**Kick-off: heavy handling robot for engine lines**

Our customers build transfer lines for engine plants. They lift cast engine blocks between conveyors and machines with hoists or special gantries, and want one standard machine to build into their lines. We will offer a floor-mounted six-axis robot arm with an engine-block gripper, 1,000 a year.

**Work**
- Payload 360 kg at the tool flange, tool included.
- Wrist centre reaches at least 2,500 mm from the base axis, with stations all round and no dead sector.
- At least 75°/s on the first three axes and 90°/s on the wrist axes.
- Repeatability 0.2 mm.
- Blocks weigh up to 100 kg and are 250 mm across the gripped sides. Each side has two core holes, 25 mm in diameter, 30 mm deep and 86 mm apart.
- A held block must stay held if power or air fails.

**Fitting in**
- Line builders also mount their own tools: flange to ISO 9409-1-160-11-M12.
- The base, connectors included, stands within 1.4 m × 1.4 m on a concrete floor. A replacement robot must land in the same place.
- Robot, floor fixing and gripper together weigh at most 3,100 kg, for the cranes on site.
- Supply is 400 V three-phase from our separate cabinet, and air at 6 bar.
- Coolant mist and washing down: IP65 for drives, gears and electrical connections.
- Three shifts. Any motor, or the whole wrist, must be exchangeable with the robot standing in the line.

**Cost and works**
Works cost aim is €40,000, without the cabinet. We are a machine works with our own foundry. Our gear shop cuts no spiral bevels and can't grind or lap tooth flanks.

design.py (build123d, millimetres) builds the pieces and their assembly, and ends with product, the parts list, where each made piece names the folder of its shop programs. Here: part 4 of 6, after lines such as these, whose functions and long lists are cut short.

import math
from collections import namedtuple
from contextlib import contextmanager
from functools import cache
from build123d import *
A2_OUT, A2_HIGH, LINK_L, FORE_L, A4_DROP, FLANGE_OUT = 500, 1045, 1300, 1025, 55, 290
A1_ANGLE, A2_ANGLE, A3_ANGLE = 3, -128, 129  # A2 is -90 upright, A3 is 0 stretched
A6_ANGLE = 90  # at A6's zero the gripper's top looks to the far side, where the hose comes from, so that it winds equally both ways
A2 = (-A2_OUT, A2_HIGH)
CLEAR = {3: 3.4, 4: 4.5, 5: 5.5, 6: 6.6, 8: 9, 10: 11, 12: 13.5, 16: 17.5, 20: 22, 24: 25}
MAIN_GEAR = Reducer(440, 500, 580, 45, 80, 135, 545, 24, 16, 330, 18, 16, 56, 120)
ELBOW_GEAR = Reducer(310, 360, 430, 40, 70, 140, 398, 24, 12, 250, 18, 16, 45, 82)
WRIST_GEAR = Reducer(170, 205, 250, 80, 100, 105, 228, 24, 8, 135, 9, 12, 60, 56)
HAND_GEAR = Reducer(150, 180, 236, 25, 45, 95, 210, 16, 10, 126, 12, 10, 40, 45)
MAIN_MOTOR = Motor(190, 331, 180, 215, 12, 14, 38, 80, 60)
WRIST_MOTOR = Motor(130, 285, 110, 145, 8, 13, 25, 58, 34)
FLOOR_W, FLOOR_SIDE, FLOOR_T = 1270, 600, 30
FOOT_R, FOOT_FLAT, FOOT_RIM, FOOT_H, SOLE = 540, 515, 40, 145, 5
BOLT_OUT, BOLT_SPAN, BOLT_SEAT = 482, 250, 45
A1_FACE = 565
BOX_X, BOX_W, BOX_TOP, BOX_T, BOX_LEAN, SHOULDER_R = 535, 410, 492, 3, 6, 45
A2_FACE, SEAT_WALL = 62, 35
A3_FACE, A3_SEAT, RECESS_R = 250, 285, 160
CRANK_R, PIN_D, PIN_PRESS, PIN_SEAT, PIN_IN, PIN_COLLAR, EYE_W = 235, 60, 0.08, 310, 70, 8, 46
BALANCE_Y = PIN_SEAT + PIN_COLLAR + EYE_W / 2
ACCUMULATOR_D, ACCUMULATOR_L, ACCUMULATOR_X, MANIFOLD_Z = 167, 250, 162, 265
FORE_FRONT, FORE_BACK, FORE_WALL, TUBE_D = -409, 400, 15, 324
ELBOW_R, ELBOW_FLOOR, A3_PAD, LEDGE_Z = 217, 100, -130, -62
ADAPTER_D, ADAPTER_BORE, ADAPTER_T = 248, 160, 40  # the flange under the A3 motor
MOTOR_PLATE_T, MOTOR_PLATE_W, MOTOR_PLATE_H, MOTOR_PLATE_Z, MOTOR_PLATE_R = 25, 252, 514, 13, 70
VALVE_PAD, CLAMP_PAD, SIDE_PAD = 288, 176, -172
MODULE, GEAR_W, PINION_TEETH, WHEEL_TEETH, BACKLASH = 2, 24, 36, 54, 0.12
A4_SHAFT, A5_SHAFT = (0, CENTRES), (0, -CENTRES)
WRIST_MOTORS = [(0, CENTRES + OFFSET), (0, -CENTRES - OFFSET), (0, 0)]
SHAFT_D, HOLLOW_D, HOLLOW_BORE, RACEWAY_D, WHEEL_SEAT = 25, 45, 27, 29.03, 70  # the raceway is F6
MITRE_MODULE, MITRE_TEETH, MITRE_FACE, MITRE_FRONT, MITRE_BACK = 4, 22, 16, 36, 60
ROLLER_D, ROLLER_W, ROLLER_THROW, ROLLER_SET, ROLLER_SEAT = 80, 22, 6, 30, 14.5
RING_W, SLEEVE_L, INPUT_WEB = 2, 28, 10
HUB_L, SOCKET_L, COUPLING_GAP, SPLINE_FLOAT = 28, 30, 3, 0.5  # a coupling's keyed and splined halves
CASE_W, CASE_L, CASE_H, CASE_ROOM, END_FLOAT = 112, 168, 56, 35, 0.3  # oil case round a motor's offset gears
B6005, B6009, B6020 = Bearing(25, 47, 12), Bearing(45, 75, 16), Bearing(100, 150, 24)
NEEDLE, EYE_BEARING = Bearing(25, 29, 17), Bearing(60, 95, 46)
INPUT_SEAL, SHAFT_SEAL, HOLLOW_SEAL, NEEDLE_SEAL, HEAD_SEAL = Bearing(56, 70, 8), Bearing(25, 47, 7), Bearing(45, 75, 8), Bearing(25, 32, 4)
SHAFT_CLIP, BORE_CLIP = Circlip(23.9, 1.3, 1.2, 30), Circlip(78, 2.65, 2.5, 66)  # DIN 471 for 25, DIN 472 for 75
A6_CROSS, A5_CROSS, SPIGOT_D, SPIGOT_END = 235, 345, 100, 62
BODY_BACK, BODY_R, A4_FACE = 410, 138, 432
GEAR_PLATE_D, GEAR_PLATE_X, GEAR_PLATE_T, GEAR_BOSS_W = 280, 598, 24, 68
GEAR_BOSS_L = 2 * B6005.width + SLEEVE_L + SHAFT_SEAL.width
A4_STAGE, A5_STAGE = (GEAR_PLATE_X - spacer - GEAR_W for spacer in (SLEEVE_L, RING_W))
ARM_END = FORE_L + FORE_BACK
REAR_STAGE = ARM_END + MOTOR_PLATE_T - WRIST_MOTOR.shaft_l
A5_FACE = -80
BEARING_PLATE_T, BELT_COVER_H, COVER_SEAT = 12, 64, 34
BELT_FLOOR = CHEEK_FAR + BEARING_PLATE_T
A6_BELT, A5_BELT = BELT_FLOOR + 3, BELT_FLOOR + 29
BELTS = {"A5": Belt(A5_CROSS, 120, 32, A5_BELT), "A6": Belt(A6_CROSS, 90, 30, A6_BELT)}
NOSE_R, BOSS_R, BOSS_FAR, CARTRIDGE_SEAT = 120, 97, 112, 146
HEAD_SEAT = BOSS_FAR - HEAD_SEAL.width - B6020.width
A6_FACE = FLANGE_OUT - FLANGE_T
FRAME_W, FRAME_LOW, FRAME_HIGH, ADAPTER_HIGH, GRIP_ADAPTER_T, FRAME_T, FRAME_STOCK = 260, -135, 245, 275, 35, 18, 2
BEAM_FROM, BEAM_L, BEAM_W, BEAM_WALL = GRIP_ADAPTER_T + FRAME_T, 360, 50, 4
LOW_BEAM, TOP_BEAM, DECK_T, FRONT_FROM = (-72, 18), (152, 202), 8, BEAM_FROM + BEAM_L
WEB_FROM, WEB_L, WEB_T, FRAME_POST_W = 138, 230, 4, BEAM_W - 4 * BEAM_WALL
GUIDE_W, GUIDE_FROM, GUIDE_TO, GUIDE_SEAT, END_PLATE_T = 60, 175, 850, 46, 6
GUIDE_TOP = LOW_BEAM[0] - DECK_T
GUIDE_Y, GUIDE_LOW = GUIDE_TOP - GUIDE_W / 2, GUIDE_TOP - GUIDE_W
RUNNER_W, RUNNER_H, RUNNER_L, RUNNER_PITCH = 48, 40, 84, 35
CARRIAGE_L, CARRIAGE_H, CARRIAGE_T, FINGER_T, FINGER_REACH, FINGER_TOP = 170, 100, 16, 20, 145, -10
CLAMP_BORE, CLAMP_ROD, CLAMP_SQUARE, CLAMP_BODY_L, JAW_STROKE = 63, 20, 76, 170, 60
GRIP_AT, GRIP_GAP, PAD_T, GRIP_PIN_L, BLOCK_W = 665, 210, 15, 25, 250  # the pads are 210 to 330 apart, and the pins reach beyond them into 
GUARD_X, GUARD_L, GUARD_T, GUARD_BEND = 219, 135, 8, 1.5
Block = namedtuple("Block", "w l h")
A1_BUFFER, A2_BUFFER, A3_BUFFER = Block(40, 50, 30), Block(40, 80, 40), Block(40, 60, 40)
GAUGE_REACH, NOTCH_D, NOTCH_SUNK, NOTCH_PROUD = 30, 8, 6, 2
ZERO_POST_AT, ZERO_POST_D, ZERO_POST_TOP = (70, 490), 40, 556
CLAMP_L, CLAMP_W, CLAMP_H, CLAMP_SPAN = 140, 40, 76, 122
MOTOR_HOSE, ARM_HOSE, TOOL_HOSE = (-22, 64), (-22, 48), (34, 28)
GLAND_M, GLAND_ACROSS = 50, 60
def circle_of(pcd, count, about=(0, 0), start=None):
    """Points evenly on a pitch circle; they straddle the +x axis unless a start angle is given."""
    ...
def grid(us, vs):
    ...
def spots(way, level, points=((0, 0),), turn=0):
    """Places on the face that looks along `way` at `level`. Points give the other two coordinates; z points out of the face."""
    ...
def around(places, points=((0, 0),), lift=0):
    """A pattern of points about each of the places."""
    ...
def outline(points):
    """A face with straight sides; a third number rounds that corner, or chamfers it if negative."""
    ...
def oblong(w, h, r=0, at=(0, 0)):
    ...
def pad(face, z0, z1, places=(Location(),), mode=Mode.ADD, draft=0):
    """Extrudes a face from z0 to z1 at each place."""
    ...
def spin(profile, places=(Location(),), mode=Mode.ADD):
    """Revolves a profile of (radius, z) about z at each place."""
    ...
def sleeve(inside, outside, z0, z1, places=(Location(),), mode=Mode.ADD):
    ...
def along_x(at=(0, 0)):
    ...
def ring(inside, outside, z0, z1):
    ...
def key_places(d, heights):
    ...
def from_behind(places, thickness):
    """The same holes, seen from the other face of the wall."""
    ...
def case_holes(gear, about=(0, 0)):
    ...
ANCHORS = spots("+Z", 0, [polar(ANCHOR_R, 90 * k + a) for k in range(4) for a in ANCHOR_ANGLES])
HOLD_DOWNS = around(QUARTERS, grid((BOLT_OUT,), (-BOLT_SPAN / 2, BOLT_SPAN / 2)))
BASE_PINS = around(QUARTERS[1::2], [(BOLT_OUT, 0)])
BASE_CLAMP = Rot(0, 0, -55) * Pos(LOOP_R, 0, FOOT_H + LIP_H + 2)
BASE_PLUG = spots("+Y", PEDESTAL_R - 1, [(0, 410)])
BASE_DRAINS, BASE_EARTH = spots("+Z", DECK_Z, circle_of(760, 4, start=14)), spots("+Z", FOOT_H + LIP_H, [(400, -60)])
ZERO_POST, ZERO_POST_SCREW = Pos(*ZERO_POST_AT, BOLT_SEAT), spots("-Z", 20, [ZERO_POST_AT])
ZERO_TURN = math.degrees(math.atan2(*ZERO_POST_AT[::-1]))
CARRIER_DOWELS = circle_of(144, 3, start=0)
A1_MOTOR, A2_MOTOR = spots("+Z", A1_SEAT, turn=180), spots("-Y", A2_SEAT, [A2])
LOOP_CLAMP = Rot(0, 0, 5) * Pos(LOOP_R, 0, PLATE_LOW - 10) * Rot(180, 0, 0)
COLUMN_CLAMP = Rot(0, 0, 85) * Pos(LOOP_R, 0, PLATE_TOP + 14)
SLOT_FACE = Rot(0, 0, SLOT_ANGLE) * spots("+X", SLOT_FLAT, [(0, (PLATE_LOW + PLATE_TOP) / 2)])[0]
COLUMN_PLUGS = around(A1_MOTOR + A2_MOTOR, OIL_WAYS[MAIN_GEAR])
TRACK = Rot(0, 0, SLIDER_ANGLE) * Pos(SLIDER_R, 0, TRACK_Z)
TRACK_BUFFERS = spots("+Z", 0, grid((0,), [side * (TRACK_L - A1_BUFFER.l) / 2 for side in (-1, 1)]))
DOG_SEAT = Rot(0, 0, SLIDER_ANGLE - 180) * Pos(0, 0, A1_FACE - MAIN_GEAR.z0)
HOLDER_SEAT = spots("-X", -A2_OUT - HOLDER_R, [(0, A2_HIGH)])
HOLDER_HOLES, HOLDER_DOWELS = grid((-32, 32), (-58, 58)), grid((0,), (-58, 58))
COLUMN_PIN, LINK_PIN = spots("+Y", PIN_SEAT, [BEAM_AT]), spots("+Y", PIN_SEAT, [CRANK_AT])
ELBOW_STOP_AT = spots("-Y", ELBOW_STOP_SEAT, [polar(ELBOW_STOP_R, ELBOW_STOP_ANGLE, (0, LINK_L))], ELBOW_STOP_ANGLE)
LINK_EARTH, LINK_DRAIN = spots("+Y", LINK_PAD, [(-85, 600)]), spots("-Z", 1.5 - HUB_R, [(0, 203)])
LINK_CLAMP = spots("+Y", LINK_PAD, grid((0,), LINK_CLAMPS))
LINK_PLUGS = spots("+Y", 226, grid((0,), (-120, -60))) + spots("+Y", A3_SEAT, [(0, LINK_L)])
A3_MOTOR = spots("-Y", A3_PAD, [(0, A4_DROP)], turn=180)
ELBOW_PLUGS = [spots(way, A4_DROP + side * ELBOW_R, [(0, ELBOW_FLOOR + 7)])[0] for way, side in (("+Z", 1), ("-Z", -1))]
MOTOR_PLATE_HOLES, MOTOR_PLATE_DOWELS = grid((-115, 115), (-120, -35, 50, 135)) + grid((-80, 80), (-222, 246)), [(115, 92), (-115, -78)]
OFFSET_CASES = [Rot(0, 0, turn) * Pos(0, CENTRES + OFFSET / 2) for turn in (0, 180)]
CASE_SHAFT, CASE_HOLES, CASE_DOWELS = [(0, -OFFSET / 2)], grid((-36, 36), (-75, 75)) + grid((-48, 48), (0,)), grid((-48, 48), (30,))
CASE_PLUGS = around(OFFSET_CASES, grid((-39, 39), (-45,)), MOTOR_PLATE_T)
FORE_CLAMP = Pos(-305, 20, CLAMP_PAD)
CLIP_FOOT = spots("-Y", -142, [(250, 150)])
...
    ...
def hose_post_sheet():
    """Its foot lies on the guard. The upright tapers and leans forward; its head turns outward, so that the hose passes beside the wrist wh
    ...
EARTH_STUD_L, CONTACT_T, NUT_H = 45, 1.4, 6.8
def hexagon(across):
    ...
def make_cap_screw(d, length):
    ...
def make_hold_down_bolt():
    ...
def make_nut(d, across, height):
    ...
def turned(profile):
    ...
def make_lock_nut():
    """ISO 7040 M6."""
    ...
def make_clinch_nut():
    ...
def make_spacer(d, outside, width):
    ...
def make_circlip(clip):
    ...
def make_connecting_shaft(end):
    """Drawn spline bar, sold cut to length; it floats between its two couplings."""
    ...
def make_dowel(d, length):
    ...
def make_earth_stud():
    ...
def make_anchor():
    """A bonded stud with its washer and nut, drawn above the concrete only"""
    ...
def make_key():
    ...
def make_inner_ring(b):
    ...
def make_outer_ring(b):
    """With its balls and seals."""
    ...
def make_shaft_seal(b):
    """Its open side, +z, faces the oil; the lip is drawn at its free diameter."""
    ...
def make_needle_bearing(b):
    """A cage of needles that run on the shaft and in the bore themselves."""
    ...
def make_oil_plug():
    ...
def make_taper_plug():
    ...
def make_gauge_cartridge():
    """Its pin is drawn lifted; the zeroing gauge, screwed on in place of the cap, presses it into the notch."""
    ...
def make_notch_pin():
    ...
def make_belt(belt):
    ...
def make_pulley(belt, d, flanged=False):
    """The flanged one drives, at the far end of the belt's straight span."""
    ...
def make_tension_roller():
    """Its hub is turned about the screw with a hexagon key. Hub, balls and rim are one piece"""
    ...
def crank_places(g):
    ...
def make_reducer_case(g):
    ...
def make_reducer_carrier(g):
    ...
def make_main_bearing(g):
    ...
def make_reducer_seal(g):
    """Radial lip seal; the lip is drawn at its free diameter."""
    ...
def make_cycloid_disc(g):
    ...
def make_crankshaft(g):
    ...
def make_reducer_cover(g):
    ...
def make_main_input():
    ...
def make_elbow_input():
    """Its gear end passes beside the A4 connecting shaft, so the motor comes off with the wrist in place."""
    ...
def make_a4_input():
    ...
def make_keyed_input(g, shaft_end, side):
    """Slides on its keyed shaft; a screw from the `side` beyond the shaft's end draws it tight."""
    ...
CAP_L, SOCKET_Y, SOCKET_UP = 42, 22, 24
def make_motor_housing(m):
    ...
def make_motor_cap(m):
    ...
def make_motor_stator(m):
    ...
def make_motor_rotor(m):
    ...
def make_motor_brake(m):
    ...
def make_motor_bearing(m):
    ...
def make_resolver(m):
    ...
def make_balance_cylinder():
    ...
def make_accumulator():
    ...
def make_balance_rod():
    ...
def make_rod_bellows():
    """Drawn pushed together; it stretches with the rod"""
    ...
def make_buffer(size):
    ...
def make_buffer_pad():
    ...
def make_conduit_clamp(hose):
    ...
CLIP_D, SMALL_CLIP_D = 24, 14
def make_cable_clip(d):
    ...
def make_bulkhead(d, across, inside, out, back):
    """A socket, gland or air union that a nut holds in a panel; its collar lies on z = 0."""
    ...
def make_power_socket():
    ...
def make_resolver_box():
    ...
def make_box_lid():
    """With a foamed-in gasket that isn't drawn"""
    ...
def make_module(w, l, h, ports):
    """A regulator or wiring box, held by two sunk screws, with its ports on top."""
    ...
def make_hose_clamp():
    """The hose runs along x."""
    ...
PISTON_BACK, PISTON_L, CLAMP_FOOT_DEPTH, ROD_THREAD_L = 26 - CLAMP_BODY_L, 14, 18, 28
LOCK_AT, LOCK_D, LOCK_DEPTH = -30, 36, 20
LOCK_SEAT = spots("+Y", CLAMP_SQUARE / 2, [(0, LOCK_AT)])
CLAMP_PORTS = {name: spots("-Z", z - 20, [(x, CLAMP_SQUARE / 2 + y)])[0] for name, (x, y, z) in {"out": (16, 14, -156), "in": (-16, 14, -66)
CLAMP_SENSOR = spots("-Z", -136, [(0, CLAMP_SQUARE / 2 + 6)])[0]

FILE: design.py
def make_clamp_cylinder():
    half = CLAMP_SQUARE / 2
    with BuildPart() as body:
        pad(oblong(CLAMP_SQUARE, CLAMP_SQUARE, 9), -CLAMP_BODY_L, 0)
        pad(oblong(8, 5), 14 - CLAMP_BODY_L, -58, spots("+Z", 0, grid((-half, half), (-14, 14))), Mode.SUBTRACT)  # sensor slots
        for z in (14 - CLAMP_BODY_L, -59):  # joints of the end cap and of the lock's head
            pad((oblong(2 * CLAMP_SQUARE, 2 * CLAMP_SQUARE) - oblong(CLAMP_SQUARE - 2, CLAMP_SQUARE - 2, 8)).face(), z, z + 1, mode=Mode.SUBTRACT)
        sleeve(0, 11, -4, 0, spots("+Z", 0, circle_of(80, 4)) + spots("-Z", -CLAMP_BODY_L, circle_of(80, 4)), Mode.SUBTRACT)
        elbows = [CLAMP_PORTS["out"], CLAMP_PORTS["in"]]
        pad(hexagon(14), -1, 21, spots("+Y", half, [(p.position.X, p.position.Z + 20) for p in elbows]))
        sleeve(0, 12, -20, 0, elbows)
        pad(oblong(12, 14, 2), -72, 0, [CLAMP_SENSOR])
        sleeve(0, LOCK_D, -LOCK_DEPTH, 0, LOCK_SEAT, Mode.SUBTRACT)
        sleeve(0, CLAMP_BORE, PISTON_BACK, PISTON_BACK + PISTON_L + JAW_STROKE, mode=Mode.SUBTRACT)
        sleeve(0, CLAMP_ROD + 0.1, PISTON_BACK, 0, mode=Mode.SUBTRACT)
        sleeve(0, 8, -CLAMP_FOOT_DEPTH, 0, spots("-Y", -half, CLAMP_FEET), Mode.SUBTRACT)
    return body.part


def make_clamp_rod():
    r, piston = CLAMP_ROD / 2, CLAMP_BORE / 2 - 0.05
    return turned([(0, PISTON_BACK), (piston, PISTON_BACK), (piston, PISTON_BACK + PISTON_L), (r, PISTON_BACK + PISTON_L), (r, ROD_OUT, -1),
                   (5, ROD_OUT), (5, ROD_OUT - ROD_THREAD_L), (0, ROD_OUT - ROD_THREAD_L)])


def make_rod_lock():
    """A cartridge screwed into the cylinder's head: a spring clamps the rod, and air frees it."""
    r = LOCK_D / 2
    with BuildPart() as lock:
        spin([(0, -LOCK_DEPTH), (r, -LOCK_DEPTH), (r, 52), (r + 2, 52), (r + 2, 66, -2), (7, 66), (7, 72), (0, 72)], LOCK_SEAT)
        sleeve(0, 12, -20, 0, [CLAMP_PORTS["lock"]])
    return lock.part


# Valves and boxes stand on z = 0, with x toward the near side
MODULE_FOOT_T, SUB_BASE, VALVE_PITCH = 8, Block(90, 92, 30), 28
VALVE_SEATS = spots("+Z", SUB_BASE.h, grid((0,), (-VALVE_PITCH, 0, VALVE_PITCH)))
VALVE_PORTS = spots("-X", -SUB_BASE.w / 2 - 14, grid([VALVE_PITCH * (k - 2.5) / 2 for k in range(6)], (18,)))
VALVE_SUPPLY, VALVE_SOCKET = spots("+Z", SUB_BASE.h + 14, grid((30, -30), (-56,)))
SILENCERS = spots("+Z", SUB_BASE.h, grid((-30, 30), (56,)))


def make_valve_base():
    w, l, h = SUB_BASE
    with BuildPart() as base:
        pad(oblong(w, l + 42, 4), 0, h)
        pad(oblong(22, 26, 5), MODULE_FOOT_T, h, spots("+Z", 0, grid((0,), (-l / 2 - 13, l / 2 + 13))), Mode.SUBTRACT)
        sleeve(0, CLEAR[6], 0, h, spots("+Z", 0, MODULE_FEET), Mode.SUBTRACT)
        sleeve(0, 12, -14, 0, VALVE_PORTS)
        pad(hexagon(17), -14, -8, [VALVE_SUPPLY, VALVE_SOCKET])
        sleeve(0, 14, -8, 0, [VALVE_SUPPLY, VALVE_SOCKET])
    return base.part


def make_valve_slice():
    """Spool housing with a coil, a plug and a hand button at each end."""
    ends = [Location(), Rot(0, 0, 180)]
    with BuildPart() as valve:
        pad(oblong(76, VALVE_PITCH - 2, 2), 0, 36)
        sleeve(0, 14, -74, 74, along_x((0, 19)))
        pad(oblong(28, 22, 3, (54, 0)), 5, 35, ends)
        pad(oblong(20, 19, 3, (54, 0)), 35, 56, ends)
        sleeve(0, 7, 36, 40, spots("+Z", 0, grid((-28, 28), (0,))))
    return valve.part


def make_silencer():
    with BuildPart() as silencer:
        pad(hexagon(16), 0, 6)
        spin([(0, 6), (7.5, 6), (6, 34, 2), (0, 34)])
    return silencer.part


TERMINAL_SIZE = Block(90, 92, 145)
TERMINAL_PORTS = spots("+Z", TERMINAL_SIZE.h + 12, [(0, 0)]) + spots("-Y", -TERMINAL_SIZE.l / 2 - 12, [(-20, 120)]) + spots("-X", -TERMINAL_SIZE.w / 2 - 12, [(25, 115)])


def make_terminal_box():
    w, l, h = TERMINAL_SIZE
    lid = spots("+X", w / 2, [(0, h / 2 + 5)])
    with BuildPart() as box:
        pad(oblong(w, l, 6), 0, h)
        fillet(box.faces().sort_by(Axis.Z)[-1].edges(), 3)
        pad(pierced(oblong(w - 20, l + 34, 6), (CLEAR[6], MODULE_FEET)), 0, MODULE_FOOT_T)
        pad(oblong(l - 14, h - 24, 4), 0, 2, lid)
        pad(oblong(l - 4, h - 14, 7), 2, 12, lid)
        sleeve(7, 10, 9, 12, around(lid, grid((-34, 34), (-55, 55))), Mode.SUBTRACT)  # the lid's captive screws
        pad(hexagon(19), -12, -7, TERMINAL_PORTS)
        sleeve(0, 14, -7, 0, TERMINAL_PORTS)
    return box.part


SLICE, SLICE_COUNT, SOCKET_H = Block(84, 46, 108), 5, 6
SLICES = [SLICE.l * (k - SLICE_COUNT // 2) for k in range(SLICE_COUNT)]
SENSOR_PORTS = spots("+Z", SLICE.h + SOCKET_H, [(-20, SLICES[0]), (-20, SLICES[3]), (20, SLICES[3])])
SPARE_PORTS = spots("+X", SLICE.w / 2 + SOCKET_H, grid(SLICES[:3], (36, 72))) + spots("+Z", SLICE.h + SOCKET_H, [(20, SLICES[0])] + grid((-20, 20), (*SLICES[1:3], SLICES[4])))


def make_sensor_box():
    """Five input slices on a common foot."""
    w, l, h = SLICE
    with BuildPart() as box:
        pad(pierced(oblong(w - 14, SLICE_COUNT * l + 34, 5), (CLEAR[6], SENSOR_FEET)), 0, MODULE_FOOT_T)
        pad(oblong(w - 6, SLICE_COUNT * l - 6), 0, h - 3)
        pad(outline([(-w / 2, 0), (w / 2, 0), (w / 2, h, -6), (-w / 2, h, -6)]), 1 - l / 2, l / 2 - 1, [spots("-Y", y)[0] for y in SLICES])
        sleeve(5, 8, -2, 0, around(spots("+X", w / 2, grid(SLICES, (14, h - 15))), grid((-14, 14), (0,))), Mode.SUBTRACT)  # cover screws
        sleeve(0, 18, -SOCKET_H, 0, SENSOR_PORTS + SPARE_PORTS)
        sleeve(0, 12, -9, 0, SPARE_PORTS, Mode.SUBTRACT)
    return box.part


def make_socket_cap():
    return turned([(0, -7), (6, -7), (6, 0), (9, 0), (9, 9, -1), (0, 9)])


def make_finger_pad():
    with BuildPart() as rubber:
        pad(oblong(30, 50, 6), 0, PAD_T)
        spin([(0, 0), (3.3, 0), (3.3, 6), (6, 6), (6, PAD_T), (0, PAD_T)], spots("+Z", 0, PAD_HOLES), Mode.SUBTRACT)
    return rubber.part


COLUMN = Pos(0, 0, FLOOR_T)
BASE = COLUMN * Rot(0, 0, -A1_ANGLE)
LINK = COLUMN * Pos(A2[0], 0, A2[1]) * Rot(0, -90 - A2_ANGLE, 0)
ELBOW = LINK * Pos(0, 0, LINK_L)
FORE = ELBOW * Rot(0, 90 - A3_ANGLE, 0) * Pos(0, 0, -A4_DROP)
WRIST = FORE * Pos(-FORE_L, 0, 0)
GRIP = WRIST * Plane((-FLANGE_OUT, 0, 0), (0, -1, 0), (-1, 0, 0)).location
FLANGE = GRIP * Rot(0, 0, -A6_ANGLE)


def on(frame, places):
    return [frame * place for place in places]


def face_of(frame, way, level=0, at=(0, 0), turn=0):
    return frame * spots(way, level, [at], turn)[0]


def meshing(turn, teeth, centre, mate_teeth, mate_centre):
    """The angle at which a gear meshes with one that stands at `turn`."""
    line = math.degrees(math.atan2(mate_centre[1] - centre[1], mate_centre[0] - centre[0]))
    return (line + 180 + 180 / mate_teeth + (line - turn) * teeth / mate_teeth) % (360 / mate_teeth)


# Each reducer: its size, the body and frame of its case, the body and frame of its carrier
Joint = namedtuple("Joint", "gear case_body case carrier_body carrier")
JOINTS = {
    "A1": Joint(MAIN_GEAR, "base", face_of(BASE, "-Z", A1_FACE), "column", face_of(COLUMN, "-Z", A1_FACE)),
    "A2": Joint(MAIN_GEAR, "link arm", face_of(LINK, "+Y", A2_FACE), "column", face_of(COLUMN, "+Y", A2_FACE, A2)),
    "A3": Joint(ELBOW_GEAR, "forearm", face_of(FORE, "-Y", A3_FACE, (0, A4_DROP)), "link arm", face_of(ELBOW, "-Y", A3_FACE)),
    "A4": Joint(WRIST_GEAR, "forearm", face_of(WRIST, "+X", A4_FACE), "wrist", face_of(WRIST, "+X", A4_FACE)),
    "A5": Joint(WRIST_GEAR, "wrist", face_of(WRIST, "-Y", A5_FACE), "head", face_of(WRIST, "-Y", A5_FACE)),
    "A6": Joint(HAND_GEAR, "head", face_of(WRIST, "+X", -A6_FACE), "flange", face_of(WRIST, "+X", -A6_FACE, turn=A6_ANGLE)),
}
A4_TURN, A5_TURN = (meshing(0, WHEEL_TEETH, (0, 0), PINION_TEETH, at) for at in (A4_SHAFT, A5_SHAFT))
MOTOR_PLATE = face_of(FORE, "+X", FORE_BACK)
MOTORS = {"A1": COLUMN * A1_MOTOR[0], "A2": COLUMN * A2_MOTOR[0], "A3": FORE * A3_MOTOR[0] * Pos(0, 0, ADAPTER_T),
          **{axis: MOTOR_PLATE * Pos(*at, MOTOR_PLATE_T) * Rot(0, 0, 180) for axis, at in zip(("A4", "A5", "A6"), WRIST_MOTORS)}}
ROTORS = {**MOTORS, "A6": MOTORS["A6"] * Rot(0, 0, 180),
          "A4": MOTORS["A4"] * Rot(0, 0, 180 + meshing(A4_TURN, PINION_TEETH, A4_SHAFT, PINION_TEETH, WRIST_MOTORS[0])),
          "A5": MOTORS["A5"] * Rot(0, 0, 180 + meshing(A5_TURN, PINION_TEETH, A5_SHAFT, PINION_TEETH, WRIST_MOTORS[1]))}
MAIN_AXES, WRIST_AXES = ("A1", "A2", "A3"), ("A4", "A5", "A6")

# Each shaft of the wrist by the name of its body: frame and sizes. An offset shaft turns as one with the pinion shaft in front of it.
A4_LINE, A5_LINE, A6_LINE = face_of(WRIST, "+X"), face_of(WRIST, "+Y"), face_of(WRIST, "-X")
UPPER_LINE, LOWER_LINE = face_of(WRIST, "+X", 0, A4_SHAFT, A4_TURN), face_of(WRIST, "+X", 0, A5_SHAFT, A5_TURN)
SHAFTS = {
    "A4 shaft": (UPPER_LINE, A4_STUB), "A5 shaft": (LOWER_LINE, A5_STUB), "A4 offset": (UPPER_LINE, OFFSET_STUB), "A5 offset": (LOWER_LINE, OFFSET_STUB),
    "A4 input": (A4_LINE, Shaft(WHEEL_SEAT, A4_FACE, A4_STAGE + GEAR_W, (A4_STAGE + HALF,))), "A5 tube": (A4_LINE, A5_TUBE), "A6 rotor": (A4_LINE, A6_LONG),
    "A5 cross": (A5_LINE * Pos(A5_CROSS, 0), A5_CROSS_SHAFT), "A6 cross": (A5_LINE * Pos(A6_CROSS, 0), A6_CROSS_SHAFT),
    "A5 input": (A5_LINE, A5_THROUGH), "A6 hollow": (A5_LINE, A6_HOLLOW), "A6 input": (A6_LINE, A6_INPUT),
}
WRIST_INPUTS, OFFSETS, CROSSES = ("A4 shaft", "A5 shaft", "A6 rotor"), ("A4 offset", "A5 offset"), ("A5 cross", "A6 cross")
# The body in which each shaft's ball bearings sit, and the piece that takes each of them
HOUSED_IN = {**dict.fromkeys(WRIST_INPUTS, ("forearm", "gear plate", "gear plate")), **{shaft: ("forearm", f"{shaft} case", "motor plate") for shaft in OFFSETS},
             **dict.fromkeys((*CROSSES, "A6 hollow"), ("wrist", "bearing plate", "bearing plate")), "A5 tube": ("wrist", "output flange"), "A6 input": ("head", "cartridge", "cartridge")}

PINS = {"column": COLUMN * COLUMN_PIN[0], "link arm": LINK * LINK_PIN[0]}
REAR_EYE, FRONT_EYE = ((pin * Pos(0, 0, BALANCE_Y - PIN_SEAT)).position for pin in PINS.values())
CYLINDER = Plane(REAR_EYE, Vector(0, 1, 0).cross(FRONT_EYE - REAR_EYE), FRONT_EYE - REAR_EYE).location
EYE_SPAN = (FRONT_EYE - REAR_EYE).length
MANIFOLD = CYLINDER * Pos(ACCUMULATOR_X, 0, MANIFOLD_Z)

PANEL = BASE * Pos(0, 0, FOOT_H) * PANEL_SEAT * Pos(0, 0, BOX_T)
RESOLVER = PANEL * Pos(*RESOLVER_AT)
BOARD, LID, BOX_GLAND = RESOLVER * Pos(*BOARD_AT, BOARD_SEAT), RESOLVER * Pos(0, 0, RESOLVER_BOX.h), face_of(RESOLVER, "-Z", 0, GLAND_AT)
EARTH_SIDES = [PANEL * Pos(*EARTH_AT), face_of(PANEL, "-Z", -BOX_T, EARTH_AT)]
EARTH_POINTS = {"base": BASE * BASE_EARTH[0], "link arm": LINK * LINK_EARTH[0]}
CLAMPS = {"base": [BASE * BASE_CLAMP], "column": on(COLUMN, [LOOP_CLAMP, COLUMN_CLAMP]), "link arm": on(LINK, LINK_CLAMP), "forearm": [FORE * FORE_CLAMP]}
SLIDE, HOLDER, STOP_BLOCK = COLUMN * TRACK, COLUMN * HOLDER_SEAT[0], LINK * ELBOW_STOP_AT[0]
BUFFERS = {"A1": ("column", on(SLIDE, TRACK_BUFFERS)), "A2": ("column", on(HOLDER, HOLDER_BUFFERS)), "A3": ("link arm", on(STOP_BLOCK, ELBOW_BUFFERS))}
GAUGES = {"A1": ("column", COLUMN * A1_GAUGE[0]), "A2": ("column", HOLDER * A2_GAUGE[0]), "A3": ("link arm", LINK * A3_GAUGE[0]),
          "A4": ("forearm", WRIST * A4_GAUGE[0]), "A5": ("wrist", WRIST * A5_GAUGE[0]), "A6": ("head", WRIST * A6_GAUGE[0])}
NOTCHES = {"A1": ("base", face_of(BASE, "+Z", ZERO_POST_TOP, ZERO_POST_AT, ZERO_TURN)), "A2": ("link arm", LINK * A2_NOTCH[0]), "A3": ("forearm", FORE * A3_NOTCH[0]),
           **{axis: (JOINTS[axis].carrier_body, GAUGES[axis][1] * Pos(0, 0, -GAUGE_REACH)) for axis in ("A4", "A5")},
           "A6": ("flange", WRIST * Rot(A6_ANGLE, 0, 0) * A6_GAUGE[0] * Pos(0, 0, -GAUGE_REACH))}
CASES = dict(zip(OFFSETS, on(MOTOR_PLATE, OFFSET_CASES)))
ROLLER_LIFT = {axis: belt.level + (GEAR_W - ROLLER_W) / 2 - BELT_FLOOR for axis, belt in BELTS.items()}
ROLLERS = {axis: WRIST * foot * Pos(0, 0, ROLLER_LIFT[axis]) for axis, foot in ROLLER_FEET.items()}
VALVE_PLATE, SIDE_PLATE = FORE * Pos(0, 0, VALVE_PAD), face_of(FORE, "-Y", SIDE_PAD)
REGULATOR, JUNCTION = VALVE_PLATE * Pos(*REGULATOR_AT, BRACKET_T), SIDE_PLATE * Pos(*JUNCTION_AT, BRACKET_T)
ARM_MODULES = {"regulator": REGULATOR, "junction": JUNCTION}
GUARD = face_of(GRIP, "+Y", FRAME_LOW - GUARD_T)
POST = GUARD * Pos(POST_AT[0], -POST_AT[1], GUARD_H) * Rot(0, 0, -90)
GLAND = face_of(VALVE_PLATE, "-X", VALVE_GLAND[0], VALVE_GLAND[1:])
ARM_HOLDER, WRIST_HOLDER = FORE * FORE_CLAMP * Pos(0, 0, CLAMP_H), face_of(WRIST, "-Y", BELT_FLOOR + COVER_SEAT + HOLDER_SPACER_L + GUARD_T)
HOSE_CLAMPS = {"forearm": ARM_HOLDER * perch_seat(arm_holder_sheet(), ARM_PERCH), "wrist": WRIST_HOLDER * perch_seat(wrist_holder_sheet(), WRIST_PERCH),
               "flange": POST * perch_seat(hose_post_sheet(), POST_PERCH)}
TERMINAL_BOX, VALVE, GROMMET = (face_of(GRIP, "+Y", TOP_BEAM[1] + DECK_T, at) for at in (TERMINAL_AT, VALVE_AT, GROMMET_AT))
SENSOR_BOX, REST, END_PLATE = face_of(GRIP, "-Y", GUIDE_TOP, SENSOR_AT), face_of(GRIP, "-Y", GUIDE_LOW, REST_AT), GRIP * Pos(0, GUIDE_Y, GUIDE_TO)
JAWS = {"near jaw": NEAR_JAW, "far jaw": FAR_JAW}
RAILS = dict(zip(JAWS, on(GRIP, RAIL_SEATS)))
CARRIAGES = {name: face_of(GRIP, way, jaw.side * (RAIL_X + RUNNER_H), (GUIDE_Y, jaw.face + jaw.side * CARRIAGE_L / 2)) for way, (name, jaw) in zip(("+X", "-X"), JAWS.items())}
FINGERS = {name: GRIP * Pos(0, 0, jaw.face) for name, jaw in JAWS.items()}
PADS = {name: FINGERS[name] * pad_seat(jaw)[0] for name, jaw in JAWS.items()}
JAW_CYLINDERS = {name: GRIP * Pos(0, jaw.axis, jaw.front) for name, jaw in JAWS.items()}
JAW_RODS = {**JAW_CYLINDERS, "near jaw": JAW_CYLINDERS["near jaw"] * Pos(0, 0, JAW_STROKE)}  # the near one pushes its jaw shut, the far one pulls
SIDES = [side * (FRAME_W - BEAM_W) / 2 for side in (1, -1)]
Module = namedtuple("Module", "w l h ports")
REGULATOR_SIZE, JUNCTION_SIZE = Module(100, 70, 55, grid((-16, 16), (0,))), Module(110, 90, 50, grid((-18, 18), (-22, 22)))

# The copies as they are fitted, by body and by tag; the order of assembly and the joins name them by their tags.
COPIES, BODIES, TAGGED, SCREWS = {}, {"base": []}, {}, {}


def fit(name, piece, *groups):
    """Copies of a piece. Each group is (tag, body, a place or several)."""
    copies = []
    for tag, body, places in groups:
        for place in places if isinstance(places, list) else [places]:
            copy = f"{name}-{sum(other.rpartition('-')[0] == name for other in COPIES) + 1}"
            COPIES[copy] = place
            BODIES.setdefault(body, []).append(copy)
            TAGGED.setdefault(tag, []).append(copy)
            copies.append(place * piece)
    return copies


def screws(d, length, *groups):
    SCREWS[f"Screw M{d}x{length}"] = {"bought": f"ISO4762 M{d}x{length}"}
    return fit(f"Screw M{d}x{length}", make_cap_screw(d, length), *groups)


def in_case(axes):
    return [(f"{axis} reducer", JOINTS[axis].case_body, JOINTS[axis].case) for axis in axes]


def in_carrier(axes, places=(Location(),)):
    return [(f"{axis} reducer", JOINTS[axis].carrier_body, on(JOINTS[axis].carrier, places)) for axis in axes]


def main_bearings(g):
    return [Pos(0, 0, f * g.length) for f in (0.18, 0.65)]


def discs(g):
    """The second disc stands a third of a turn on"""
    return [Pos(0, 0, 0.375 * g.length), Rot(0, 0, 120) * Pos(0, 0, 0.51 * g.length)]


def cranks(g):
    return spots("+Z", 0, crank_places(g))


def case_screws(axis, way, level):
    joint = JOINTS[axis]
    return f"{axis} case screws", joint.case_body, on(joint.case, spots(way, level, case_holes(joint.gear)))


def motor_body(axis):
    return "column" if axis in ("A1", "A2") else "forearm"


def in_motor(axes, places=(Location(),)):
    return [(f"{axis} motor", motor_body(axis), on(MOTORS[axis], places)) for axis in axes]


def motor_bearings(m):
    return [Pos(0, 0, 6), Pos(0, 0, m.length - CAP_L - 22)]


def motor_screws(axes, m):
    return [(f"{axis} motor screws", motor_body(axis), around([MOTORS[axis]], circle_of(m.pcd, 4), m.flange)) for axis in axes]


def shaft_body(shaft):
    return shaft.replace("offset", "shaft")


def on_shaft(what, *seats):
    return [(f"{shaft} {what}", shaft_body(shaft), SHAFTS[shaft][0] * Pos(0, 0, z)) for shaft, z in seats]


def rings(bearing, outer):
    """A ball bearing lies at each end of a shaft's seats."""
    return [(f"{name} {which} bearing", HOUSED_IN[name][0] if outer else shaft_body(name), frame * Pos(0, 0, z))
            for name, (frame, shaft) in SHAFTS.items() if name in HOUSED_IN and shaft.d == bearing.bore
            for which, z, _ in zip(("first", "second"), (shaft.seats[0], shaft.seats[1] - bearing.width), HOUSED_IN[name][1:])]


def seals(shafts, oil_side, z):
    return [(f"{shaft} seal", HOUSED_IN[shaft][0], face_of(SHAFTS[shaft][0], oil_side, z)) for shaft in shafts]


def keys():
    return [(f"{name} {which} key", shaft_body(name), frame * place) for name, (frame, shaft) in SHAFTS.items() for which, place in zip(("first", "second"), key_places(shaft.d, shaft.keys))]


if __name__ == "__main__":
    big, elbow, wrist, hand = ("A1", "A2"), ("A3",), ("A4", "A5"), ("A6",)
    assembly = Compound(children=[
        *fit("Floor plate", make_floor_plate(), ("floor plate", "base", BASE)),  # Floor plate
        *fit("Anchor", make_anchor(), ("anchors", "base", on(BASE, ANCHORS))),  # Anchor
        *fit("Locating pin", make_dowel(20, 40), ("base pins", "base", on(BASE, around(BASE_PINS, lift=-18))), ("holder pins", "column", around([HOLDER], HOLDER_DOWELS, -20)),
             ("elbow stop pin", "link arm", STOP_BLOCK * Pos(0, 0, -20))),  # Locating pin

        *fit("Base frame", make_base_frame(), ("base frame", "base", BASE)),  # Base frame
        *fit("Hold-down washer", turned(ring(25, 44, 0, 4)), ("hold-down washers", "base", on(BASE, around(HOLD_DOWNS, lift=BOLT_SEAT)))),  # Hold-down washer
        *fit("Hold-down bolt", make_hold_down_bolt(), ("hold-down bolts", "base", on(BASE, around(HOLD_DOWNS, lift=BOLT_SEAT + 4)))),  # Hold-down bolt
        *fit("Far drum shell", make_far_drum_shell(), ("far shell", "base", BASE)),  # Far drum shell
        *fit("Near drum shell", make_near_drum_shell(), ("near shell", "base", BASE)),  # Near drum shell
        *fit("Box tray", make_box_tray(), ("tray", "base", BASE * Pos(0, 0, FOOT_H))),  # Box tray
        *fit("Connector panel", make_connector_panel(), ("panel", "base", PANEL * Rot(0, 180, 0))),  # Connector panel
        *fit("Motor socket", make_power_socket(), ("sockets", "base", PANEL * Pos(*POWER_AT))),  # Motor socket
        *fit("Signal socket", make_bulkhead(25, 30, 0, 22, 16), ("data socket", "base", RESOLVER * DATA_SOCKET), ("sockets", "base", PANEL * Pos(*TOOL_AT))),  # Signal socket
        *fit("Air union", make_bulkhead(16, 22, 6, 22, 18), ("sockets", "base", PANEL * Pos(*AIR_AT))),  # Air union
        *fit("Socket nut", make_nut(25, 30, 4), ("data socket nut", "base", from_behind([RESOLVER * DATA_SOCKET], RESOLVER_WALL)),
             ("socket nuts", "base", from_behind([PANEL * Pos(*TOOL_AT)], BOX_T))),  # Socket nut
        *fit("Union nut", make_nut(16, 22, 5), ("socket nuts", "base", from_behind(around([PANEL], [AIR_AT]), BOX_T))),  # Union nut
        *fit("Earth stud", make_earth_stud(), ("earth stud", "base", PANEL * Pos(*EARTH_AT, (EARTH_STUD_L - BOX_T) / 2))),  # Earth stud
        *fit("Contact washer", turned(ring(8.2, 18, 0, CONTACT_T)), ("stud washers", "base", EARTH_SIDES), *[(f"{body} earth washer", body, place) for body, place in EARTH_POINTS.items()]),  # Contact washer
        *fit("Nut M8", make_nut(8, 13, NUT_H), ("stud nuts", "base", around(EARTH_SIDES, lift=CONTACT_T)), ("lug nuts", "base", around(EARTH_SIDES, lift=CONTACT_T + NUT_H)),
             ("post nuts", "flange", from_behind(around([POST], POST_HOLES), GUARD_T)),
             *[(f"{body} hose clamp nuts", body, from_behind(around([place], HOSE_CLAMP_HOLES), GUARD_T)) for body, place in HOSE_CLAMPS.items()]),  # Nut M8
        *fit("Lock nut M6", make_lock_nut(), *[(f"{name} nuts", "forearm", from_behind(around([place], FOOT_HOLES), BRACKET_T)) for name, place in ARM_MODULES.items()]),  # Lock nut M6
        *fit("Clinch nut", make_clinch_nut(), ("clinch nuts", "base", from_behind(around([PANEL], HOOD_HOLES), 2 * BOX_T))),  # Clinch nut
        *fit("Resolver box", make_resolver_box(), ("resolver box", "base", RESOLVER)),  # Resolver box
        *fit("Resolver box lid", make_box_lid(), ("lid", "base", LID)),  # Resolver box lid
        *fit("Bundle gland", make_bulkhead(BUNDLE_GLAND, BUNDLE_ACROSS, BUNDLE_D, 28, 11), ("box gland", "base", BOX_GLAND)),  # Bundle gland
        *fit("Bundle gland nut", make_nut(BUNDLE_GLAND, BUNDLE_ACROSS, 5), ("box gland nut", "base", from_behind([BOX_GLAND], RESOLVER_WALL))),  # Bundle gland nut
        *fit("Resolver board", make_resolver_board(), ("board", "base", BOARD)),  # Resolver board
        *fit("Rotating column", make_rotating_column(), ("column", "column", COLUMN)),  # Rotating column
        *fit("Slot cover", make_slot_cover(), ("slot cover", "column", COLUMN * SLOT_FACE * Pos(0, 0, BOX_T) * Rot(0, 180, 0))),  # Slot cover
        *fit("Stop dog", make_stop_dog(), ("dog", "base", BASE * DOG_SEAT)),  # Stop dog
        *fit("Stop slider", make_stop_slider(), ("slider", "slider", SLIDE)),  # Stop slider
        *fit("Track cover", make_track_cover(), ("track cover", "column", SLIDE)),  # Track cover
        *fit("Buffer holder", make_buffer_holder(), ("holder", "column", HOLDER)),  # Buffer holder
        *fit("Elbow stop", make_elbow_stop(), ("elbow stop", "link arm", STOP_BLOCK)),  # Elbow stop
        *fit("A1 buffer", make_buffer(A1_BUFFER), ("A1 buffers", *BUFFERS["A1"])),  # A1 buffer
        *fit("A2 buffer", make_buffer(A2_BUFFER), ("A2 buffers", *BUFFERS["A2"])),  # A2 buffer
        *fit("A3 buffer", make_buffer(A3_BUFFER), ("A3 buffers", *BUFFERS["A3"])),  # A3 buffer
        *fit("Buffer pad", make_buffer_pad(), ("A5 buffers", "wrist", on(WRIST, TONGUE_PADS))),  # Buffer pad
        *fit("Link arm", make_link_arm(), ("link arm", "link arm", LINK)),  # Link arm
        *fit("Forearm", make_forearm(), ("forearm", "forearm", FORE)),  # Forearm
        *fit("Motor flange", make_motor_flange(), ("motor flange", "forearm", FORE * A3_MOTOR[0])),  # Motor flange
        *fit("Motor plate", make_motor_plate(), ("motor plate", "forearm", MOTOR_PLATE)),  # Motor plate
        *fit("Offset case", make_offset_case(), *[(f"{shaft} case", "forearm", place) for shaft, place in CASES.items()]),  # Offset case
        *fit("Dowel", make_dowel(10, 20), *[(f"{axis} dowels", JOINTS[axis].carrier_body, around([JOINTS[axis].carrier], CARRIER_DOWELS, -10)) for axis in wrist],
             ("motor plate dowels", "forearm", around([MOTOR_PLATE], MOTOR_PLATE_DOWELS, -10)), ("frame dowels", "flange", around([GRIP], FRAME_DOWELS, GRIP_ADAPTER_T - 10)),
             ("guide dowels", "flange", on(GRIP, spots("+Y", GUIDE_TOP - 13, GUIDE_DOWELS)))),  # Dowel
        *fit("Wrist housing", make_wrist_housing(), ("housing", "forearm", WRIST)),  # Wrist housing
        *fit("Gear plate", make_gear_plate(), ("gear plate", "forearm", A4_LINE * Pos(0, 0, GEAR_PLATE_X))),  # Gear plate
        *fit("Output flange", make_output_flange(), ("output flange", "wrist", A4_LINE * Pos(0, 0, BODY_BACK))),  # Output flange
        *fit("Wrist body", make_wrist_body(), ("wrist body", "wrist", WRIST)),  # Wrist body
        *fit("Plate dowel", make_dowel(8, 16), ("plate dowel", "wrist", on(WRIST, around(PLATE_DOWEL, lift=-10))), ("case dowels", "forearm", around(CASES.values(), CASE_DOWELS, -8))),  # Plate dowel
        *fit("Bearing plate", make_bearing_plate(), ("bearing plate", "wrist", WRIST)),  # Bearing plate
        *fit("Belt cover", make_belt_cover(), ("belt cover", "wrist", A5_LINE * Pos(0, 0, BELT_FLOOR))),  # Belt cover
        *fit("Round cover", make_round_cover(), ("round cover", "wrist", JOINTS["A5"].case * Pos(0, 0, WRIST_GEAR.z1))),  # Round cover
        *fit("Tilting head", make_tilting_head(), ("head", "head", WRIST)),  # Tilting head
        *fit("Bearing cartridge", make_bearing_cartridge(), ("cartridge", "head", A6_LINE)),  # Bearing cartridge
        *fit("Tool flange", make_tool_flange(), ("tool flange", "flange", FLANGE)),  # Tool flange

        *fit("Main reducer case", make_reducer_case(MAIN_GEAR), *in_case(big)),  # Main reducer case
        *fit("Main reducer seal", make_reducer_seal(MAIN_GEAR), *in_case(big)),  # Main reducer seal
        *fit("Main reducer carrier", make_reducer_carrier(MAIN_GEAR), *in_carrier(big)),  # Main reducer carrier
        *fit("Main reducer bearing", make_main_bearing(MAIN_GEAR), *in_carrier(big, main_bearings(MAIN_GEAR))),  # Main reducer bearing
        *fit("Main reducer disc", make_cycloid_disc(MAIN_GEAR), *in_carrier(big, discs(MAIN_GEAR))),  # Main reducer disc
        *fit("Main reducer crankshaft", make_crankshaft(MAIN_GEAR), *in_carrier(big, cranks(MAIN_GEAR))),  # Main reducer crankshaft
        *fit("Elbow reducer case", make_reducer_case(ELBOW_GEAR), *in_case(elbow)),  # Elbow reducer case
        *fit("Elbow reducer seal", make_reducer_seal(ELBOW_GEAR), *in_case(elbow)),  # Elbow reducer seal
        *fit("Elbow reducer carrier", make_reducer_carrier(ELBOW_GEAR), *in_carrier(elbow)),  # Elbow reducer carrier
        *fit("Elbow reducer bearing", make_main_bearing(ELBOW_GEAR), *in_carrier(elbow, main_bearings(ELBOW_GEAR))),  # Elbow reducer bearing
        *fit("Elbow reducer disc", make_cycloid_disc(ELBOW_GEAR), *in_carrier(elbow, discs(ELBOW_GEAR))),  # Elbow reducer disc
        *fit("Elbow reducer crankshaft", make_crankshaft(ELBOW_GEAR), *in_carrier(elbow, cranks(ELBOW_GEAR))),  # Elbow reducer crankshaft
        *fit("Wrist reducer case", make_reducer_case(WRIST_GEAR), *in_case(wrist)),  # Wrist reducer case
        *fit("Wrist reducer seal", make_reducer_seal(WRIST_GEAR), *in_case(wrist)),  # Wrist reducer seal
        *fit("Wrist reducer carrier", make_reducer_carrier(WRIST_GEAR), *in_carrier(wrist)),  # Wrist reducer carrier
        *fit("Wrist reducer bearing", make_main_bearing(WRIST_GEAR), *in_carrier(wrist, main_bearings(WRIST_GEAR))),  # Wrist reducer bearing
        *fit("Wrist reducer disc", make_cycloid_disc(WRIST_GEAR), *in_carrier(wrist, discs(WRIST_GEAR))),  # Wrist reducer disc
        *fit("Wrist reducer crankshaft", make_crankshaft(WRIST_GEAR), *in_carrier(wrist, cranks(WRIST_GEAR))),  # Wrist reducer crankshaft
        *fit("Hand reducer case", make_reducer_case(HAND_GEAR), *in_case(hand)),  # Hand reducer case
        *fit("Hand reducer seal", make_reducer_seal(HAND_GEAR), *in_case(hand)),  # Hand reducer seal
        *fit("Hand reducer carrier", make_reducer_carrier(HAND_GEAR), *in_carrier(hand)),  # Hand reducer carrier
        *fit("Hand reducer bearing", make_main_bearing(HAND_GEAR), *in_carrier(hand, main_bearings(HAND_GEAR))),  # Hand reducer bearing
        *fit("Hand reducer disc", make_cycloid_disc(HAND_GEAR), *in_carrier(hand, discs(HAND_GEAR))),  # Hand reducer disc
        *fit("Hand reducer crankshaft", make_crankshaft(HAND_GEAR), *in_carrier(hand, cranks(HAND_GEAR))),  # Hand reducer crankshaft
        *fit("Main reducer cover", make_reducer_cover(MAIN_GEAR), *in_case(big)),  # Main reducer cover
        *fit("Input seal", make_shaft_seal(INPUT_SEAL), *[(f"{axis} seal", "column", JOINTS[axis].carrier * Pos(0, 0, -12)) for axis in big]),  # Input seal
        *fit("Wide shaft seal", make_shaft_seal(HOLLOW_SEAL), ("A3 seal", "forearm", face_of(FORE, "+Y", ELBOW_FLOOR - HOLLOW_SEAL.width, (0, A4_DROP))),
             *seals(["A6 hollow"], "-Z", BELT_FLOOR)),  # Wide shaft seal
        *fit("Shaft seal", make_shaft_seal(SHAFT_SEAL), *seals(WRIST_INPUTS, "-Z", GEAR_PLATE_X + GEAR_BOSS_L), *seals(OFFSETS, "+Z", ARM_END - CASE_H), *seals(CROSSES, "-Z", BELT_FLOOR)),  # Shaft seal
        *fit("Needle seal", make_shaft_seal(NEEDLE_SEAL), ("needle seal", "A6 hollow", face_of(A5_LINE, "-Z", A6_HOLLOW.end))),  # Needle seal
        *fit("Head seal", make_shaft_seal(HEAD_SEAL), ("head seal", "head", face_of(A5_LINE, "-Z", BOSS_FAR))),  # Head seal
        *fit("Main reducer input", make_main_input(), *[(f"{axis} input gear", f"{axis} rotor", JOINTS[axis].carrier) for axis in big]),  # Main reducer input
        *fit("Elbow reducer input", make_elbow_input(), ("A3 input gear", "A3 rotor", JOINTS["A3"].case)),  # Elbow reducer input
        *fit("A4 reducer input", make_a4_input(), ("A4 reducer", "A4 input", JOINTS["A4"].case)),  # A4 reducer input
        *fit("A5 reducer input", make_keyed_input(WRIST_GEAR, A5_FACE - A5_THROUGH.start, 1), ("A5 reducer", "A5 input", JOINTS["A5"].case)),  # A5 reducer input
        *fit("Hand reducer input", make_keyed_input(HAND_GEAR, A6_FACE - A6_INPUT.end, -1), ("A6 reducer", "A6 input", JOINTS["A6"].case)),  # Hand reducer input

        *fit("Main motor housing", make_motor_housing(MAIN_MOTOR), *in_motor(MAIN_AXES)),  # Main motor housing
        *fit("Main motor stator", make_motor_stator(MAIN_MOTOR), *in_motor(MAIN_AXES)),  # Main motor stator
        *fit("Main motor brake", make_motor_brake(MAIN_MOTOR), *in_motor(MAIN_AXES)),  # Main motor brake
        *fit("Main motor resolver", make_resolver(MAIN_MOTOR), *in_motor(MAIN_AXES)),  # Main motor resolver
        *fit("Main motor cap", make_motor_cap(MAIN_MOTOR), *in_motor(MAIN_AXES)),  # Main motor cap
        *fit("Main motor bearing", make_motor_bearing(MAIN_MOTOR), *in_motor(MAIN_AXES, motor_bearings(MAIN_MOTOR))),  # Main motor bearing
        *fit("Main motor rotor", make_motor_rotor(MAIN_MOTOR), *[(f"{axis} motor", f"{axis} rotor", ROTORS[axis]) for axis in MAIN_AXES]),  # Main motor rotor
        *fit("Wrist motor housing", make_motor_housing(WRIST_MOTOR), *in_motor(WRIST_AXES)),  # Wrist motor housing
        *fit("Wrist motor stator", make_motor_stator(WRIST_MOTOR), *in_motor(WRIST_AXES)),  # Wrist motor stator
        *fit("Wrist motor brake", make_motor_brake(WRIST_MOTOR), *in_motor(WRIST_AXES)),  # Wrist motor brake
        *fit("Wrist motor resolver", make_resolver(WRIST_MOTOR), *in_motor(WRIST_AXES)),  # Wrist motor resolver
        *fit("Wrist motor cap", make_motor_cap(WRIST_MOTOR), *in_motor(WRIST_AXES)),  # Wrist motor cap
        *fit("Wrist motor bearing", make_motor_bearing(WRIST_MOTOR), *in_motor(WRIST_AXES, motor_bearings(WRIST_MOTOR))),  # Wrist motor bearing
        *fit("Wrist motor rotor", make_motor_rotor(WRIST_MOTOR), *[(f"{axis} motor", f"{axis} rotor", ROTORS[axis]) for axis in WRIST_AXES]),  # Wrist motor rotor

        *fit("Offset shaft", make_offset_shaft(), *on_shaft("shaft", *grid(OFFSETS, [0]))),  # Offset shaft
        *fit("Connecting shaft", make_connecting_shaft(REAR_END), *on_shaft("spline", *grid(WRIST_INPUTS[:2], [0]))),  # Connecting shaft
        *fit("A6 connecting shaft", make_connecting_shaft(REAR_STAGE), *on_shaft("spline", ("A6 rotor", 0))),  # A6 connecting shaft
        *fit("A4 pinion shaft", make_a4_pinion_shaft(), *on_shaft("shaft", ("A4 shaft", 0))),  # A4 pinion shaft
        *fit("A5 pinion shaft", make_a5_pinion_shaft(), *on_shaft("shaft", ("A5 shaft", 0))),  # A5 pinion shaft
        *fit("A6 long shaft", make_a6_long_shaft(), *on_shaft("shaft", ("A6 rotor", 0))),  # A6 long shaft
        *fit("A5 tube", make_a5_tube(), *on_shaft("shaft", ("A5 tube", 0))),  # A5 tube
        *fit("A5 cross shaft", make_a5_cross_shaft(), *on_shaft("shaft", ("A5 cross", 0))),  # A5 cross shaft
        *fit("A6 cross shaft", make_a6_cross_shaft(), *on_shaft("shaft", ("A6 cross", 0))),  # A6 cross shaft
        *fit("A5 through shaft", make_a5_through_shaft(), *on_shaft("shaft", ("A5 input", 0))),  # A5 through shaft
        *fit("A6 hollow shaft", make_a6_hollow_shaft(), *on_shaft("shaft", ("A6 hollow", 0))),  # A6 hollow shaft
        *fit("A6 input shaft", make_a6_input_shaft(), *on_shaft("shaft", ("A6 input", 0))),  # A6 input shaft
        *fit("Coupling", make_coupling(), *on_shaft("coupling", *grid(WRIST_INPUTS, [FRONT_END - HUB_L])), ("motor coupling", "A6 rotor", face_of(A4_LINE, "-Z", REAR_STAGE + HUB_L)),
             *[(f"{shaft} coupling", shaft_body(shaft), face_of(SHAFTS[shaft][0], "-Z", REAR_END + HUB_L)) for shaft in OFFSETS]),  # Coupling
        *fit("Pinion", make_pinion(), *on_shaft("pinion", ("A4 shaft", A4_STAGE), ("A5 shaft", A5_STAGE), *grid(OFFSETS, [REAR_STAGE])),
             *[(f"{axis} rotor pinion", f"{axis} rotor", ROTORS[axis] * Pos(0, 0, -WRIST_MOTOR.shaft_l)) for axis in wrist]),  # Pinion
        *fit("A4 wheel", make_a4_wheel(), *on_shaft("wheel", ("A4 input", A4_STAGE))),  # A4 wheel
        *fit("A5 wheel", make_a5_wheel(), *on_shaft("wheel", ("A5 tube", A5_STAGE))),  # A5 wheel
        *fit("Mitre gear", make_mitre_gear(), *on_shaft("mitre", ("A6 rotor", A6_CROSS), ("A5 cross", 0), ("A6 cross", 0), ("A6 input", 0))),  # Mitre gear
        *fit("Hollow mitre gear", make_hollow_mitre_gear(), *on_shaft("mitre", ("A5 tube", A5_CROSS), ("A6 hollow", 0))),  # Hollow mitre gear
        *fit("Flanged pulley", make_pulley(BELTS["A5"], SHAFT_D, flanged=True), *on_shaft("pulley", ("A5 cross", A5_BELT))),  # Flanged pulley
        *fit("Plain pulley", make_pulley(BELTS["A5"], SHAFT_D), *on_shaft("pulley", ("A5 input", A5_BELT))),  # Plain pulley
        *fit("Small flanged pulley", make_pulley(BELTS["A6"], SHAFT_D, flanged=True), *on_shaft("pulley", ("A6 cross", A6_BELT))),  # Small flanged pulley
        *fit("Hollow pulley", make_pulley(BELTS["A6"], HOLLOW_D), *on_shaft("pulley", ("A6 hollow", A6_BELT))),  # Hollow pulley
        *fit("A5 belt", make_belt(BELTS["A5"]), ("A5 belt", "wrist", A5_LINE * Pos(0, 0, A5_BELT))),  # A5 belt
        *fit("A6 belt", make_belt(BELTS["A6"]), ("A6 belt", "wrist", A5_LINE * Pos(0, 0, A6_BELT))),  # A6 belt
        *fit("Tension roller", make_tension_roller(), *[(f"{axis} roller", "wrist", place) for axis, place in ROLLERS.items()]),  # Tension roller
        *fit("Long roller spacer", make_spacer(8.3, 18, ROLLER_LIFT["A5"]), ("A5 roller spacer", "wrist", WRIST * ROLLER_FEET["A5"])),  # Long roller spacer
        *fit("Short roller spacer", make_spacer(8.3, 18, ROLLER_LIFT["A6"]), ("A6 roller spacer", "wrist", WRIST * ROLLER_FEET["A6"])),  # Short roller spacer
        *fit("Support ring", make_spacer(SHAFT_D, 31, RING_W),
             *on_shaft("ring", *grid((*CROSSES, "A6 input"), [MITRE_BACK]), ("A5 shaft", A5_STAGE + GEAR_W), *grid(OFFSETS, [REAR_STAGE - RING_W]))),  # Support ring
        *fit("Spacer sleeve", make_spacer(SHAFT_D, 31, SLEEVE_L), *on_shaft("ring", ("A4 shaft", A4_STAGE + GEAR_W), ("A6 rotor", GEAR_PLATE_X + B6005.width))),  # Spacer sleeve
        *fit("Shim ring", make_spacer(HOLLOW_D, 54, RING_W), *on_shaft("ring", ("A6 hollow", MITRE_BACK))),  # Shim ring
        *fit("Spacer ring", make_spacer(HOLLOW_D, 54, BODY_BACK - A5_CROSS - MITRE_BACK), *on_shaft("ring", ("A5 tube", A5_CROSS + MITRE_BACK))),  # Spacer ring
        *fit("Shaft circlip", make_circlip(SHAFT_CLIP), *on_shaft("front clips", *grid(["A6 rotor"], A6_LONG.clips[:2])), *on_shaft("rear clip", ("A6 rotor", A6_LONG.clips[2]))),  # Shaft circlip
        *fit("Bore circlip", make_circlip(BORE_CLIP), ("bore clip", "wrist", A4_LINE * Pos(0, 0, BODY_BACK - BORE_CLIP.t))),  # Bore circlip
        *fit("Key", make_key(), *keys()),  # Key
        *fit("Bearing 6005 inner ring", make_inner_ring(B6005), *rings(B6005, False)),  # Bearing 6005 inner ring
        *fit("Bearing 6005 outer ring", make_outer_ring(B6005), *rings(B6005, True)),  # Bearing 6005 outer ring
        *fit("Bearing 6009 inner ring", make_inner_ring(B6009), *rings(B6009, False)),  # Bearing 6009 inner ring
        *fit("Bearing 6009 outer ring", make_outer_ring(B6009), *rings(B6009, True)),  # Bearing 6009 outer ring
        *fit("Bearing 6020 inner ring", make_inner_ring(B6020), ("head bearing", "wrist", A5_LINE * Pos(0, 0, HEAD_SEAT))),  # Bearing 6020 inner ring
        *fit("Bearing 6020 outer ring", make_outer_ring(B6020), ("head bearing", "head", A5_LINE * Pos(0, 0, HEAD_SEAT))),  # Bearing 6020 outer ring
        *fit("Needle bearing", make_needle_bearing(NEEDLE), *on_shaft("first needle", ("A5 tube", A5_TUBE.start + SEAT_L - NEEDLE.width)),
             *on_shaft("second needle", ("A5 tube", A5_TUBE.end - SEAT_L), ("A6 hollow", A6_HOLLOW.end - NEEDLE_SEAL.width - SEAT_L))),  # Needle bearing

        *fit("Balance cylinder", make_balance_cylinder(), ("counterbalance", "cylinder", CYLINDER)),  # Balance cylinder
        *fit("Accumulator", make_accumulator(), ("counterbalance", "cylinder", [face_of(MANIFOLD, "+Z", 25), face_of(MANIFOLD, "-Z", -25)])),  # Accumulator
        *fit("Rod bellows", make_rod_bellows(), ("counterbalance", "cylinder", CYLINDER)),  # Rod bellows
        *fit("Balance rod", make_balance_rod(), ("counterbalance", "rod", CYLINDER * Pos(0, 0, EYE_SPAN))),  # Balance rod
        *fit("Eye bearing outer ring", make_outer_ring(EYE_BEARING), *[(f"{side} eye", body, PINS[side] * Pos(0, 0, PIN_COLLAR)) for side, body in zip(PINS, ("cylinder", "rod"))]),  # Eye bearing outer ring
        *fit("Eye bearing inner ring", make_inner_ring(EYE_BEARING), *[(f"{body} eye", body, pin * Pos(0, 0, PIN_COLLAR)) for body, pin in PINS.items()]),  # Eye bearing inner ring
        *fit("Pivot pin", make_pivot_pin(), *[("pivot pins", body, pin) for body, pin in PINS.items()]),  # Pivot pin
        *fit("Retaining plate", make_retaining_plate(), *[("retainers", body, pin * Pos(0, 0, PIN_END)) for body, pin in PINS.items()]),  # Retaining plate

        *fit("Oil plug", make_oil_plug(), ("base plug", "base", on(BASE, BASE_PLUG)), ("column plugs", "column", on(COLUMN, COLUMN_PLUGS)), ("plugs", "link arm", on(LINK, LINK_PLUGS)),
             ("elbow plugs", "forearm", on(FORE, ELBOW_PLUGS)), ("case plugs", "forearm", on(MOTOR_PLATE, CASE_PLUGS)), ("plugs", "head", on(WRIST, HEAD_PLUGS))),  # Oil plug
        *fit("Taper plug", make_taper_plug(), ("link drain", "link arm", on(LINK, LINK_DRAIN)), ("plugs", "forearm", on(WRIST, HOUSING_PLUGS)),
             ("body plugs", "wrist", on(WRIST, BODY_PLUGS))),  # Taper plug
        *fit("Gauge cartridge", make_gauge_cartridge(), *[("gauges", *seat) for seat in GAUGES.values()]),  # Gauge cartridge
        *fit("Gauge holder", make_gauge_holder(), *[("gauge holders", *GAUGES[axis]) for axis in ("A4", "A6")]),  # Gauge holder
        *fit("Notch pin", make_notch_pin(), *[(f"{axis} notch", *seat) for axis, seat in NOTCHES.items()]),  # Notch pin
        *fit("Zeroing post", make_zeroing_post(), ("zeroing post", "base", BASE * ZERO_POST)),  # Zeroing post
        *fit("Conduit clamp", make_conduit_clamp(MOTOR_HOSE), *[(f"{body} clamps", body, CLAMPS[body]) for body in ("base", "column")]),  # Conduit clamp
        *fit("Arm conduit clamp", make_conduit_clamp(ARM_HOSE), *[(f"{body} clamps", body, CLAMPS[body]) for body in ("link arm", "forearm")]),  # Arm conduit clamp
        *fit("Cable clip", make_cable_clip(CLIP_D), ("cable clip", "forearm", on(FORE, CLIP_FOOT))),  # Cable clip
        *fit("Small cable clip", make_cable_clip(SMALL_CLIP_D), ("front clip", "flange", on(GRIP, FRONT_CLIP))),  # Small cable clip
        *fit("Valve plate", make_valve_plate(), ("valve plate", "forearm", VALVE_PLATE)),  # Valve plate
        *fit("Side plate", make_side_plate(), ("side plate", "forearm", SIDE_PLATE)),  # Side plate
        *fit("Pressure regulator", make_module(*REGULATOR_SIZE), ("regulator", "forearm", REGULATOR)),  # Pressure regulator
        *fit("Junction box", make_module(*JUNCTION_SIZE), ("junction", "forearm", JUNCTION)),  # Junction box
        *fit("Hose gland", make_bulkhead(GLAND_M, GLAND_ACROSS, HOSE_D, 32, 14), ("gland", "forearm", GLAND)),  # Hose gland
        *fit("Gland nut", make_nut(GLAND_M, GLAND_ACROSS, 6), ("gland nut", "forearm", from_behind([GLAND], BRACKET_T))),  # Gland nut

        *fit("Arm hose holder", make_arm_hose_holder(), ("arm holder", "forearm", ARM_HOLDER)),  # Arm hose holder
        *fit("Wrist hose holder", make_wrist_hose_holder(), ("wrist holder", "wrist", WRIST_HOLDER)),  # Wrist hose holder
        *fit("Holder spacer", make_spacer(8.4, 16, HOLDER_SPACER_L), ("holder spacers", "wrist", on(WRIST, spots("+Y", BELT_FLOOR + COVER_SEAT, WRIST_HOLDER_HOLES)))),  # Holder spacer
        *fit("Hose clamp", make_hose_clamp(), *[(f"{body} hose clamp", body, place) for body, place in HOSE_CLAMPS.items()]),  # Hose clamp

        *fit("Flange dowel", make_dowel(12, 24), ("flange dowel", "flange", FLANGE * Pos(*TOOL_HOLES[0], -12))),  # Flange dowel
        *fit("Gripper adapter", make_gripper_adapter(), ("adapter", "flange", GRIP)),  # Gripper adapter
        *fit("Frame base", make_frame_base(), ("frame base", "flange", GRIP * Pos(0, 0, GRIP_ADAPTER_T))),  # Frame base
        *fit("Low beam", make_low_beam(), ("beams", "flange", around([GRIP], grid(SIDES, [sum(LOW_BEAM) / 2]), BEAM_FROM))),  # Low beam
        *fit("Top beam", make_top_beam(), ("beams", "flange", around([GRIP], grid(SIDES, [sum(TOP_BEAM) / 2]), BEAM_FROM))),  # Top beam
        *fit("Frame web", make_frame_web(),
             ("webs", "flange", [face_of(GRIP, way, x, ((LOW_BEAM[1] + TOP_BEAM[0]) / 2, WEB_FROM + WEB_L / 2)) * Pos(0, 0, 8) for way, x in zip(("+X", "-X"), SIDES)])),  # Frame web
        *fit("Frame post", make_frame_post(), ("frame post", "flange", face_of(GRIP, "+Z", BEAM_FROM + BEAM_L - 2 * DECK_T, (SIDES[1], (LOW_BEAM[1] + TOP_BEAM[0]) / 2), 90))),  # Frame post
        *fit("Frame deck", make_frame_deck(), ("deck", "flange", face_of(GRIP, "-Y", TOP_BEAM[1] + DECK_T))),  # Frame deck
        *fit("Frame floor", make_frame_floor(), ("floor", "flange", face_of(GRIP, "-Y", LOW_BEAM[0]))),  # Frame floor
        *fit("Frame front", make_frame_front(), ("frame front", "flange", GRIP * Pos(0, 0, FRONT_FROM))),  # Frame front
